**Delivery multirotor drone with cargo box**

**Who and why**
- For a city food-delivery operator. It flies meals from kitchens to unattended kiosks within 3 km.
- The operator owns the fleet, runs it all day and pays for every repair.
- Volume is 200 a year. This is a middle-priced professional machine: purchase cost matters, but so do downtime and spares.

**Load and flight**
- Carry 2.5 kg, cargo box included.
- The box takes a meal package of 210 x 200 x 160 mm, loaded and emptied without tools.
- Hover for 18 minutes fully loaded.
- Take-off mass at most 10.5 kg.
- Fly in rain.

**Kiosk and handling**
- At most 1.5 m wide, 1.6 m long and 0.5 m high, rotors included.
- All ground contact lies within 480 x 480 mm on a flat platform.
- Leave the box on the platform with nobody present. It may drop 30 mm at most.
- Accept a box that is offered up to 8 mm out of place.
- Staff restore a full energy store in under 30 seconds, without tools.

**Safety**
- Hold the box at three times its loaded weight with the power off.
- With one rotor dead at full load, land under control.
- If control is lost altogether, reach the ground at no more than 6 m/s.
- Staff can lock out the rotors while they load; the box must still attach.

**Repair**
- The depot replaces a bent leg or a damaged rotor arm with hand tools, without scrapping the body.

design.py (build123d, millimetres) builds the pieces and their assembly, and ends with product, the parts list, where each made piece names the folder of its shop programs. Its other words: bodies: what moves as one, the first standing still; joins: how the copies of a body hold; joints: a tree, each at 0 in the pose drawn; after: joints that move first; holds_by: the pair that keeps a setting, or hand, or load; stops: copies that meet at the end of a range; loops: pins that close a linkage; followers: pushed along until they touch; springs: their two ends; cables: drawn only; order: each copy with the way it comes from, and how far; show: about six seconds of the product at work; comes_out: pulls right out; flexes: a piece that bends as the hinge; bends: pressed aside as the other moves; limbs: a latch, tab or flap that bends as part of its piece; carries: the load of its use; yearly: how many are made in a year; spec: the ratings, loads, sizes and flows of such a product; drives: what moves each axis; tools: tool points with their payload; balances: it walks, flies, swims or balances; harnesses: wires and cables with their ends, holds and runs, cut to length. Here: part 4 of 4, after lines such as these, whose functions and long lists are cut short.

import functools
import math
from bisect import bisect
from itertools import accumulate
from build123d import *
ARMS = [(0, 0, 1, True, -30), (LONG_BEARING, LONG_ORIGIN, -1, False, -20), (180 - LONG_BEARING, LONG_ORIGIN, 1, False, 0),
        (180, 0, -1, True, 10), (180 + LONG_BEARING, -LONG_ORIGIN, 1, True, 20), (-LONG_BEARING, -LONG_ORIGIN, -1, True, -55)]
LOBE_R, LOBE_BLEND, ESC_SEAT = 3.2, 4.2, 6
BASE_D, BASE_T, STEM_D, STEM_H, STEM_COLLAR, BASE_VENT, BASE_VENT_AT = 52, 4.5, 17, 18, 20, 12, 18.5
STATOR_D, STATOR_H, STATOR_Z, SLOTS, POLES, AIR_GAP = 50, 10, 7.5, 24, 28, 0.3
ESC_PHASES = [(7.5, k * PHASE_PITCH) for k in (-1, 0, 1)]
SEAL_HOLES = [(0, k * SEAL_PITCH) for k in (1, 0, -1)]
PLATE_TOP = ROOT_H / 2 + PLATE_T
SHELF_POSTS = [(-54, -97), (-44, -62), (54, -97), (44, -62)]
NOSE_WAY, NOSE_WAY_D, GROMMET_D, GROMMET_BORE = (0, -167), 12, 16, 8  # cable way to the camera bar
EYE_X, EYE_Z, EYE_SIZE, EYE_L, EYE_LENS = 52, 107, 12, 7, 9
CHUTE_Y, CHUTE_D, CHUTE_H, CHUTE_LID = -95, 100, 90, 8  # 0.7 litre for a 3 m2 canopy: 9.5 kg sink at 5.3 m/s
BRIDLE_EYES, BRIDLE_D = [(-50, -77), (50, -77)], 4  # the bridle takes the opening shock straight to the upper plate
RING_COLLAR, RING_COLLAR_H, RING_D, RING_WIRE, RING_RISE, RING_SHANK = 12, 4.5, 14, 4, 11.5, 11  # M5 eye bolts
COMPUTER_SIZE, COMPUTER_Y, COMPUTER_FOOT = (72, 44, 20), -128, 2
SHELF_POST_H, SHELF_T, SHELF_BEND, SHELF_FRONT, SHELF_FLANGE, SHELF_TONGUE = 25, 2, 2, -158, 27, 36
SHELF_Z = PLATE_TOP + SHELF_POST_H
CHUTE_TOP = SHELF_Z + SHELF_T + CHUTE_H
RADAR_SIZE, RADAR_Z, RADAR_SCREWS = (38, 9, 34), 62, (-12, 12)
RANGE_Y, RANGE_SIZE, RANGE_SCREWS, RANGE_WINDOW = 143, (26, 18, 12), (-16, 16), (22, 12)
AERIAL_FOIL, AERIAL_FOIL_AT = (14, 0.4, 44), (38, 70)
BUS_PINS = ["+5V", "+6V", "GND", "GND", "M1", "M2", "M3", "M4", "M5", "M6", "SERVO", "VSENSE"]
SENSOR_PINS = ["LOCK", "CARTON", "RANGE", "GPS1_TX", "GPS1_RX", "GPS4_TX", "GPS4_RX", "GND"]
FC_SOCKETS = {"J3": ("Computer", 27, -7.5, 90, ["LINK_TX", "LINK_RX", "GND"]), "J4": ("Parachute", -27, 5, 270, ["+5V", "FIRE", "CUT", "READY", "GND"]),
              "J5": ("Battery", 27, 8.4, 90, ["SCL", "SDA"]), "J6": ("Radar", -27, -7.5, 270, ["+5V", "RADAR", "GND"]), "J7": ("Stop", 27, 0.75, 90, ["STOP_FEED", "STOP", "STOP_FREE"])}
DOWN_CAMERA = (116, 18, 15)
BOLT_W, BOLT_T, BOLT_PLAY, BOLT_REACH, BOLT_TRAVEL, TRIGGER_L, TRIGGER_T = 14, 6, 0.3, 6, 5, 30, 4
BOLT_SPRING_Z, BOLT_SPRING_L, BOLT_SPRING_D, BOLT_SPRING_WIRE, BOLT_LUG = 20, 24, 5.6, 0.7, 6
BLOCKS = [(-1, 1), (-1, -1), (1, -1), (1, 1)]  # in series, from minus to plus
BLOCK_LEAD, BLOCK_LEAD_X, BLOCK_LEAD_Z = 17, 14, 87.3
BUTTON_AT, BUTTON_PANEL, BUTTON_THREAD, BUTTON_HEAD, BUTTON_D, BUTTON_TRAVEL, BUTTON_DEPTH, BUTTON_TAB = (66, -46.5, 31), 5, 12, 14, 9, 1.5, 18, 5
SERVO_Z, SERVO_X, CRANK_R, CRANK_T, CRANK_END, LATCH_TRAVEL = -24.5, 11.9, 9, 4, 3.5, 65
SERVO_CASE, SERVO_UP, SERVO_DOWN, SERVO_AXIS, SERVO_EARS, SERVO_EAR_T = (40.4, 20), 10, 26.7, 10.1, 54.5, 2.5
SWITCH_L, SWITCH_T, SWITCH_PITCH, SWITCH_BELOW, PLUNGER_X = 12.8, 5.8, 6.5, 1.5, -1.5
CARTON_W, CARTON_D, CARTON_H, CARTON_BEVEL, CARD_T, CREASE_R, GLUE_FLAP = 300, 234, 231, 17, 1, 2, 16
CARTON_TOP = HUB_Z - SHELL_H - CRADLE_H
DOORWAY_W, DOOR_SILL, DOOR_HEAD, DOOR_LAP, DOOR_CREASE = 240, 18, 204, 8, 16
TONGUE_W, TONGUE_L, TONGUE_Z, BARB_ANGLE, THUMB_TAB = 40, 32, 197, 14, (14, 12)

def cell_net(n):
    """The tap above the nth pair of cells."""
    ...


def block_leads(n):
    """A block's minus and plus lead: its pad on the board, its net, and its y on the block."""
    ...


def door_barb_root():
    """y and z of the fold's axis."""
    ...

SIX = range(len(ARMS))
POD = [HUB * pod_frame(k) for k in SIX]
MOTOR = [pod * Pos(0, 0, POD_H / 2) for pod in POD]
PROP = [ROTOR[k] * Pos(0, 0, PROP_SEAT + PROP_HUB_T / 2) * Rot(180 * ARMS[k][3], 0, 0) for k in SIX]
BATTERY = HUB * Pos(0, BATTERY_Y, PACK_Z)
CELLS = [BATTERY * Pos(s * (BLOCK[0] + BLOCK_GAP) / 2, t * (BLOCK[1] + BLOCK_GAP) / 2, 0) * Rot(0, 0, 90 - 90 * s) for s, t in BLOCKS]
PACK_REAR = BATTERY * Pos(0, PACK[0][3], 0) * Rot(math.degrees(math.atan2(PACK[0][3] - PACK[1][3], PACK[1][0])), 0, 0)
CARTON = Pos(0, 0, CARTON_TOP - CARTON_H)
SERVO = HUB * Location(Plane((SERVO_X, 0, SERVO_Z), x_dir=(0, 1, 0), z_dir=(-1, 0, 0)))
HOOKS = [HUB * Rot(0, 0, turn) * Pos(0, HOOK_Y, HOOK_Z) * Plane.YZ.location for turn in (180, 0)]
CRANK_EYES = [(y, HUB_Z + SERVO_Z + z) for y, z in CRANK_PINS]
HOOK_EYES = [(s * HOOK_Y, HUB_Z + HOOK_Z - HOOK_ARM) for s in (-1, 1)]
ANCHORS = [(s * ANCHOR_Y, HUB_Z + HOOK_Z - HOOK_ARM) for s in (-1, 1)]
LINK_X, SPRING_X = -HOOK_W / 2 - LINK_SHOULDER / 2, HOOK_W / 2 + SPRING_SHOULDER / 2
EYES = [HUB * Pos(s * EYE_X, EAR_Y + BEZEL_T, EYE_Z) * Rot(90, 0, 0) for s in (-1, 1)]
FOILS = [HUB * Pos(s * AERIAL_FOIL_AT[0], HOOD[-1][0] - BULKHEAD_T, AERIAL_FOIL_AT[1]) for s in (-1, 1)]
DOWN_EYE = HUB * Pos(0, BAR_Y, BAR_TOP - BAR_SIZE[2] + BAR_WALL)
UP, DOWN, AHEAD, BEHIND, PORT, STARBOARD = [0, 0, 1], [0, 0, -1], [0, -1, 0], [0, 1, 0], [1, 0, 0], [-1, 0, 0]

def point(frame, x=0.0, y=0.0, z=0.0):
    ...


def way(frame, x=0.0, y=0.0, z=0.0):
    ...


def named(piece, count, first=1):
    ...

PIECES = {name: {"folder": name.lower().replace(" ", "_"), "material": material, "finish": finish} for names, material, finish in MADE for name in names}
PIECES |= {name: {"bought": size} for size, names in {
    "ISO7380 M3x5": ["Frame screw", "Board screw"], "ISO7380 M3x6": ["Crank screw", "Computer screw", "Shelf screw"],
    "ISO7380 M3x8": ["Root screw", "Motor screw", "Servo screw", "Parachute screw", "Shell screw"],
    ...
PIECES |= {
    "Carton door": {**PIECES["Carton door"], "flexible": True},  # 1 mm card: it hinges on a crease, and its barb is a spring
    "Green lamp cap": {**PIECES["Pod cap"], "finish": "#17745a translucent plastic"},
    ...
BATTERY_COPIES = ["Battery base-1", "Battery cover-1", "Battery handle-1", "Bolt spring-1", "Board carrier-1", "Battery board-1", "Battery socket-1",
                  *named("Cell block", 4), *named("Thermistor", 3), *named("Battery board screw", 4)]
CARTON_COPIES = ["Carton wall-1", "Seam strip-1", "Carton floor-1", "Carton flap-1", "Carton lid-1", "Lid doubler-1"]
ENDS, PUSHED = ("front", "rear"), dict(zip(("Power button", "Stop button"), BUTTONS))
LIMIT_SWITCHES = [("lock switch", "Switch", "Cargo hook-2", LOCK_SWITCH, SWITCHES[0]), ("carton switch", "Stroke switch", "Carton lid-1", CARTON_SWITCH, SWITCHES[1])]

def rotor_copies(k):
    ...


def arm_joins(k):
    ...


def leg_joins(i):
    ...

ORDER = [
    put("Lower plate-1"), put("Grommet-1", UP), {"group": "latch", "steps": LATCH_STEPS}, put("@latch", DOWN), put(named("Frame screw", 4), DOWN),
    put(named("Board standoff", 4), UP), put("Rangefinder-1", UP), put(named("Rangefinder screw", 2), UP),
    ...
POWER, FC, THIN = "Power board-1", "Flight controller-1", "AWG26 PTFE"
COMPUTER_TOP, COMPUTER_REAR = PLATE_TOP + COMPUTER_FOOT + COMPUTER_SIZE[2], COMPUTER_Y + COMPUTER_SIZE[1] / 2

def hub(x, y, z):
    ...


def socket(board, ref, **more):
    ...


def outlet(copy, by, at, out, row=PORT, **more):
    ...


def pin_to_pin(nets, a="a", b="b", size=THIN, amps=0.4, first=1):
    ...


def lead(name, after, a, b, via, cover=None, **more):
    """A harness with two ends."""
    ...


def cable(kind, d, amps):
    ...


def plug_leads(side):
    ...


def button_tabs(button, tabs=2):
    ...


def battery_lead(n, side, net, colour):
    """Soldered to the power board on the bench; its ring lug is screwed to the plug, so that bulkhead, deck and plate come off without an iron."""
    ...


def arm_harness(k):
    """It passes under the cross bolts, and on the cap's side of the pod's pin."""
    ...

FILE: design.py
def phase_harnesses(k):
    """Each lead loops round the board's edge, long enough to be soldered, or the motor's screws reached, with the board outside the pod."""
    n, back = k + 1, way(POD[k], z=-1)
    return [lead(f"Phase {n}{p}", f"Motor controller-{n}", outlet(f"Motor stator-{n}", "lead", point(MOTOR[k], BASE_VENT_AT, through, STATOR_Z - 1.8), back, way(POD[k], y=1)),
                 socket(f"Motor controller-{n}", f"J{3 + i}", out=back),
                 [56, point(POD[k], BASE_VENT_AT, through, ESC_SEAT), point(POD[k], BASE_VENT_AT + 1, -y, -6), point(POD[k], (BASE_VENT_AT + x) / 2, -y, -13), point(POD[k], x - 1, -y, -6)],
                 wires=[[f"PH_{p}", "a.1", "b.1", f"AWG18 silicone {colour}", 7]])
            for i, (p, colour, (_, through), (x, y)) in enumerate(zip("ABC", ("red", "yellow", "black"), SEAL_HOLES, ESC_PHASES))]


def block_harnesses(n):
    block, inward, row = f"Cell block-{n + 1}", way(CELLS[n], x=-1), way(CELLS[n], y=1)
    guard = lambda y, **more: outlet(block, "lead", point(CELLS[n], BLOCK_LEAD_X, y, BLOCK_LEAD_Z), inward, row, **more)
    poles = [lead(f"Block {n + 1} {pole}", "Battery board screw-4", guard(y), socket("Battery board-1", ref, out=way(CELLS[n], x=1)), [21],
                  wires=[[net, "a.1", "b.1", f"AWG8 silicone {colour}", 27]]) for (ref, net, y), pole, colour in zip(block_leads(n), ("minus", "plus"), ("black", "red"))]
    return poles + [lead(f"Block {n + 1} balance", "Battery board screw-4", guard(0, pitch=2.5), socket("Battery board-1", f"J{n + 2}", keyed="it reaches only its own socket"),
                         [14], wires=pin_to_pin([cell_net(3 * n + i) for i in range(4)], size="AWG24 silicone"))]


def hood_harnesses(n, s):
    """Camera cable, with slack to plug it in under the raised hood, and modem aerial of one side."""
    x, y = SHELF_POSTS[2 * n - 1]
    return [lead(f"Camera {n}", "Shelf screw-4", outlet("Vision computer-1", "JST SH 10", hub(28 * s, -146, COMPUTER_TOP), UP, keyed="by its side"),
                 outlet(f"Front camera-{n}", "lead", point(EYES[n - 1], z=-EYE_L), BEHIND),
                 [150, hub(29 * s, -147, 52), hub(42 * s, -131, 62), hub(29 * s, -160, 74), hub(29 * s, -152, 92), hub(41 * s, -134, 99), hub(49 * s, -139, 104)],
                 cables=cable("screened micro-coax camera cable", 1.6, 0.1)),
            lead(f"Aerial {n}", "Shelf standoff-4", outlet(f"Modem aerial-{n}", "lead", point(FOILS[n - 1], 0, -AERIAL_FOIL[1], -18), AHEAD),
                 outlet("Vision computer-1", "U.FL", hub(s * COMPUTER_SIZE[0] / 2, -112, 35), [s, 0, 0], UP, exit=BEHIND), [44, "post", 57], cables=cable("coax", 1.13, 0.1),
                 holds={"post": {"by": "tape", "on": f"Shelf standoff-{2 * n}", "at": hub(x - 3.8 * s, y, 37), "along": AHEAD}})]


HARNESSES = [
    *(harness for k in SIX for harness in (arm_harness(k), *phase_harnesses(k))),
    *(harness for n in range(len(BLOCKS)) for harness in block_harnesses(n)),
    lead("Servo", "Board screw-4", socket(POWER, "J17"), outlet("Servo case-1", "lead", point(SERVO, SERVO_AXIS, 0, 4 - SERVO_DOWN), BEHIND, UP),
         [46, hub(46, 30, -14)], "sleeve", wires=pin_to_pin(["SERVO", "+6V", "GND"], size="AWG24 silicone", amps=1)),
    {"name": "Switches", "after": "Switch screw-4",
     "ends": {"a": socket(POWER, "J18", after="Board screw-4"),
              **{switch.split()[0]: outlet(f"{piece} case-1", "solder", point(at, -2.54, -SWITCH_BELOW - 3.5, SWITCH_T / 2), way(at, y=-1), way(at, x=1), pitch=5.08)
                 for switch, piece, _, _, at in LIMIT_SWITCHES}},
     "holds": {"plate": {"by": "tape", "on": "Lower plate-1", "at": hub(-33, 68, -PLATE_TOP - 1.3), "along": BEHIND, "after": "Frame screw-4"}},
     "runs": [{"via": ["a", 51, hub(-45, 38, -8), hub(-42, 50, -18), "plate", 60, hub(-26, 88, -27), hub(-14, 98, -32), "lock"], "cover": "sleeve"},
              {"via": ["a", 48, hub(-45, 33, -12), hub(-36, 38, -20), hub(-28, 43, -19), "carton"], "cover": "sleeve"}],
     "wires": pin_to_pin(["LOCK", "GND"], b="lock", amps=0.01) + pin_to_pin(["CARTON", "GND"], b="carton", amps=0.01, first=3)},

    lead("Rangefinder", "Board screw-4", socket(POWER, "J19"), outlet("Rangefinder-1", "JST GH 3", hub(0, RANGE_Y - RANGE_SIZE[1] / 2, -5), AHEAD, STARBOARD),
         [70], "twisted", wires=pin_to_pin(["+5V", "RANGE", "GND"], amps=0.1)),
    lead("Down camera", "Computer screw-3", outlet("Vision computer-1", "JST GH 4", hub(0, COMPUTER_Y - COMPUTER_SIZE[1] / 2, 28), AHEAD),
         outlet("Down camera-1", "lead", point(DOWN_EYE, 0, DOWN_CAMERA[1] / 2, 6), BEHIND), [93, hub(*NOSE_WAY, 12), hub(*NOSE_WAY, -20)], cables=cable("USB cable", 2.4, 0.4)),
    lead("Bus", "Board screw-8", socket(POWER, "J8"), socket(FC, "J1"), [45], wires=pin_to_pin(BUS_PINS, amps=0.7)),
    lead("Sensors", "Board screw-8", socket(POWER, "J9"), socket(FC, "J2"), [45], wires=pin_to_pin(SENSOR_PINS, amps=0.01)),
    lead("Computer supply", "Board screw-8", socket(POWER, "J10"), outlet("Vision computer-1", "JST PH 2", hub(-8, COMPUTER_REAR, 30), BEHIND),
         [88, hub(0, -50, 26), hub(-3, -64, 35)], "twisted", wires=pin_to_pin(["+12V", "GND"], size="AWG24 silicone", amps=1)),
    lead("Link", "Board screw-8", socket(FC, "J3", keyed="by its twisted wires"), outlet("Vision computer-1", "JST GH 3", hub(10, COMPUTER_REAR, 30), BEHIND),
         [40, hub(20, -85, 38)], "twisted", wires=pin_to_pin(FC_SOCKETS["J3"][4], amps=0.01)),
    battery_lead(1, 1, "VBAT", "red"), battery_lead(2, -1, "GND", "black"),
    lead("Power button", "Button nut-2", plug_leads(-1), button_tabs("Power button"), [104, hub(-22, -30, 80), hub(-26, -42, 38)], "twisted",
         wires=pin_to_pin(["KEY", "WAKE"])),
    lead("Stop button", "Tray screw-7", button_tabs("Stop button", 3), socket(FC, "J7", keyed="by its red sleeve"), [44, hub(35, -54, 33), hub(34, -70, 37)], "red sleeve",
         wires=pin_to_pin(FC_SOCKETS["J7"][4])),
    lead("Battery data", "Tray screw-7", plug_leads(1), socket(FC, "J5", keyed="by its twisted wires"),
         [114, hub(22, -30, 80), hub(26, -42, 40), hub(27, -58, 37)], "twisted", wires=pin_to_pin(FC_SOCKETS["J5"][4])),
    lead("Parachute", "Shelf standoff-4", socket(FC, "J4"), outlet("Parachute-1", "JST GH 5", hub(8, CHUTE_Y + 18, SHELF_Z + SHELF_T), DOWN, AHEAD),
         [75, hub(-22, -86, 36), hub(-12, -94, 34), hub(2, -88, 31)], "twisted", wires=pin_to_pin(FC_SOCKETS["J4"][4], amps=0.1)),
    lead("Radar", "Shelf standoff-4", socket(FC, "J6"),
         outlet("Radar-1", "JST GH 3", hub(-RADAR_SIZE[0] / 2, SHELF_FRONT - RADAR_SIZE[1] / 2, RADAR_Z - 9), STARBOARD, UP, after="Shelf screw-4"),
         [52, hub(-37, -96, 34), "case", 58, hub(-39, -150, 36)], "twisted", wires=pin_to_pin(FC_SOCKETS["J6"][4]),
         holds={"case": {"by": "tape", "on": "Vision computer-1", "at": hub(-COMPUTER_SIZE[0] / 2 - 1.2, COMPUTER_Y, 29), "along": AHEAD}}),
    *hood_harnesses(1, -1), *hood_harnesses(2, 1),
]

SPIN = {f"rotor {k + 1}": ARMS[k][2] for k in SIX}

product = {
    "name": "Six-rotor food-delivery drone",
    "yearly": 200,
    "pieces": PIECES,
    "bodies": {
        "airframe": ["Lower plate-1"],
        **{f"rotor {k + 1}": rotor_copies(k) for k in SIX},
        "crank": ["Servo output-1", "Latch crank-1", "Crank washer-1", "Crank screw-1", *named("Link screw", 2)],
        **{f"{end} hook": [f"Cargo hook-{n}", f"Link screw-{n + 2}", f"Anchor screw-{n + 2}"] for n, end in enumerate(ENDS, 1)},
        **{f"{end} link": [f"Latch link-{n}"] for n, end in enumerate(ENDS, 1)},
        **{switch: [f"{piece} plunger-1"] for switch, piece, *_ in LIMIT_SWITCHES},
        **{button.lower(): [f"{button}-1"] for button in PUSHED},
        "battery": BATTERY_COPIES,
        "battery bolt": ["Battery bolt-1"],
        "carton": CARTON_COPIES,
        "door": ["Carton door-1"],
    },
    "joins": [
        *(join for k in SIX for join in arm_joins(k)), *leg_joins(0), *leg_joins(1),
        *([pin, "Latch frame-1", "press"] for pin in named("Hook pin", 2)),
        ["Grommet-1", "Lower plate-1", "snap"], ["Grommet-2", "Upper plate-1", "snap"],
        *([piece, "Hood-1", "glue"] for piece in ("Radar nose-1", "Port ear-1", "Starboard ear-1", "Hatch seal-1")),
        *([f"{side} bezel-1", other, "glue"] for n, side in enumerate(("Starboard", "Port"), 1) for other in (f"{side} ear-1", f"Front camera-{n}")),
        ["Vent mesh-1", "Radar nose-1", "glue"], ["Plug gasket-1", "Bulkhead-1", "glue"], ["Hood gasket-1", "Deck shell-1", "glue"],
        *([foil, "Bulkhead-1", "glue"] for foil in named("Modem aerial", 2)),
        *([block, other, "glue"] for block in named("Cell block", 4) for other in ("Battery base-1", "Board carrier-1")),
        ["Battery socket-1", "Battery board-1", "solder"], ["Battery cover-1", "Battery base-1", "weld"], ["Battery handle-1", "Battery cover-1", "glue"],
        *([f"Thermistor-{n}", f"Cell block-{block}", "glue"] for n, block in enumerate((1, 2, 4), 1)),
        *([piece, "Carton wall-1", "glue"] for piece in ("Seam strip-1", "Carton floor-1", "Carton lid-1", "Carton door-1")),
        ["Carton flap-1", "Carton floor-1", "glue"], ["Lid doubler-1", "Carton lid-1", "glue"],
    ],
    "joints": [
        *({"name": f"rotor {k + 1}", "type": "hinge", "on": "airframe", "moves": f"rotor {k + 1}", "at": point(MOTOR[k], z=STEM_H / 2), "axis": way(PROP[k], z=1)} for k in SIX),
        {"name": "latch", "type": "hinge", "on": "airframe", "moves": "crank", "at": point(SERVO, z=SERVO_UP), "axis": PORT, "range": [0, LATCH_TRAVEL]},
        *({"name": f"{end} link", "type": "hinge", "on": "crank", "moves": f"{end} link", "at": [LINK_X, *eye], "axis": PORT} for end, eye in zip(ENDS, CRANK_EYES)),
        *({"name": f"{end} hook", "type": "hinge", "on": "airframe", "moves": f"{end} hook", "at": point(hook), "axis": PORT} for end, hook in zip(ENDS, HOOKS)),
        *({"name": switch, "type": "slide", "on": "airframe", "moves": switch, "at": point(at, PLUNGER_X, face - 1, SWITCH_T / 2), "axis": way(at, y=1),
           "range": [0, travel]} for switch, _, _, (face, _, travel), at in LIMIT_SWITCHES),
        {"name": "carton", "type": "slide", "on": "airframe", "moves": "carton", "at": [0, 0, CARTON_TOP], "axis": DOWN, "range": [0, CARTON_TOP - CARTON_H],
         "comes_out": True, "after": {"latch": LATCH_TRAVEL}, "holds_by": "load"},  # the hooks hold it; freed, it drops off its pegs with no guide
        {"name": "door", "type": "hinge", "on": "carton", "moves": "door", "at": point(CARTON, 0, CARTON_D / 2 + CARD_T, DOOR_CREASE), "axis": STARBOARD, "range": [0, 90],
         "flexes": "Carton door-1", "after": {"door catch": BARB_ANGLE}, "holds_by": "hand"},
        {"name": "battery", "type": "slide", "on": "airframe", "moves": "battery", "at": point(BATTERY), "axis": BEHIND, "range": [0, 140],
         "comes_out": True, "after": {"battery bolt": BOLT_TRAVEL}},
        {"name": "battery bolt", "type": "slide", "on": "battery", "moves": "battery bolt", "at": point(PACK_REAR, 0, BOLT_PLAY + BOLT_T / 2, BOLT_SPRING_Z / 2),
         "axis": way(PACK_REAR, z=1), "range": [0, BOLT_TRAVEL]},
        *({"name": button.lower(), "type": "slide", "on": "airframe", "moves": button.lower(), "at": point(at), "axis": way(at, z=-1), "range": [0, BUTTON_TRAVEL]}
          for button, at in PUSHED.items()),
    ],
    "loops": [{"between": [f"{end} link", f"{end} hook"], "at": [LINK_X, *eye], "axis": PORT} for end, eye in zip(ENDS, HOOK_EYES)],
    "followers": [{"joint": switch, "between": [f"{piece} plunger-1", presser], "toward": 1} for switch, piece, presser, *_ in LIMIT_SWITCHES],
    "stops": [{"joint": "latch", "at": 0, "between": ["Latch crank-1", "Latch frame-1"]}],
    "springs": [{"copy": f"Hook spring-{n}", "from": ["airframe", [SPRING_X, *anchor]], "to": [f"{end} hook", [SPRING_X, *eye]]}
                for n, (end, anchor, eye) in enumerate(zip(ENDS, ANCHORS, HOOK_EYES), 1)]
               + [{"copy": "Bolt spring-1", "from": ["battery bolt", point(PACK_REAR, 0, BOLT_PLAY + BOLT_T / 2, BOLT_SPRING_Z)],
                   "to": ["battery", point(PACK_REAR, 0, BOLT_PLAY + BOLT_T / 2, BOLT_SPRING_Z + BOLT_SPRING_L)]}],
    "bends": [["Carton door-1", "Carton wall-1"]],  # at its crease
    "limbs": [{"name": "door catch", "of": "Carton door-1", "at": point(CARTON, 0, *door_barb_root()), "axis": STARBOARD, "range": [0, BARB_ANGLE],
               "box": [[-TONGUE_W / 2 - 1, door_barb_root()[0], TONGUE_Z + 0.5], [TONGUE_W / 2 + 1, CARTON_D / 2 + 2 * THUMB_TAB[1], CARTON_H]]}],
    # 170 KV gives 0.056 N m an ampere: 9 A without end, 18 A for seconds
    "drives": [*({"joint": f"rotor {k + 1}", "by": [f"Motor stator-{k + 1}", f"Magnet ring-{k + 1}"], "rated": 0.5, "peak": 1.0, "speed": 5400 * 6} for k in SIX),
               {"joint": "latch", "by": ["Servo case-1", "Servo output-1"], "rated": 0.65, "peak": 2, "speed": 375}],
    "tools": [{"on": "Cargo cradle-1", "at": [0, 0, CARTON_TOP - CARTON_H / 2], "payload_kg": 2.5}],  # the cradle only locates the load, which hangs on the hooks
    "balances": True,
    "carries": [{"on": ["Carton floor-1"], "newtons": 25}],
    "cables": [{"d": BRIDLE_D, "finish": "yellow aramid cord",
                "through": [["airframe", hub(x, y, PLATE_TOP + RING_RISE + RING_D / 2), UP], ["airframe", hub(0.95 * x, y - 1, CHUTE_TOP - CHUTE_LID), UP]]} for x, y in BRIDLE_EYES],
    "harnesses": HARNESSES,
    "order": ORDER,
    "show": [{"light": True, "seconds": 0.3},
             {"move": {rotor: 1800 * spin for rotor, spin in SPIN.items()}, "seconds": 3, "steady": True},
             {"move": {"latch": LATCH_TRAVEL}, "seconds": 0.6},
             {"move": {"carton": CARTON_TOP - CARTON_H}, "seconds": 0.6},
             {"move": {rotor: 2880 * spin for rotor, spin in SPIN.items()}, "seconds": 1.8, "steady": True}],
    # Mass: 9.5 kg at take-off less 2.5 kg of payload, and the empty carton
    "spec": {"grams": 7300, "volts": 43.2, "watts": 1166, "run_hours": 0.31,
             "loads": [*({"on": f"Motor base-{k + 1}", "newtons": 33, "way": way(PROP[k], z=1)} for k in (0, 1)),
                       *({"on": hook, "newtons": 37.5, "way": DOWN} for hook in named("Cargo hook", 2)),
                       *({"on": eye, "newtons": 500, "way": [0, -0.6, 0.8]} for eye in named("Eye bolt", 2))]},  # the canopy opens at 10 g
}
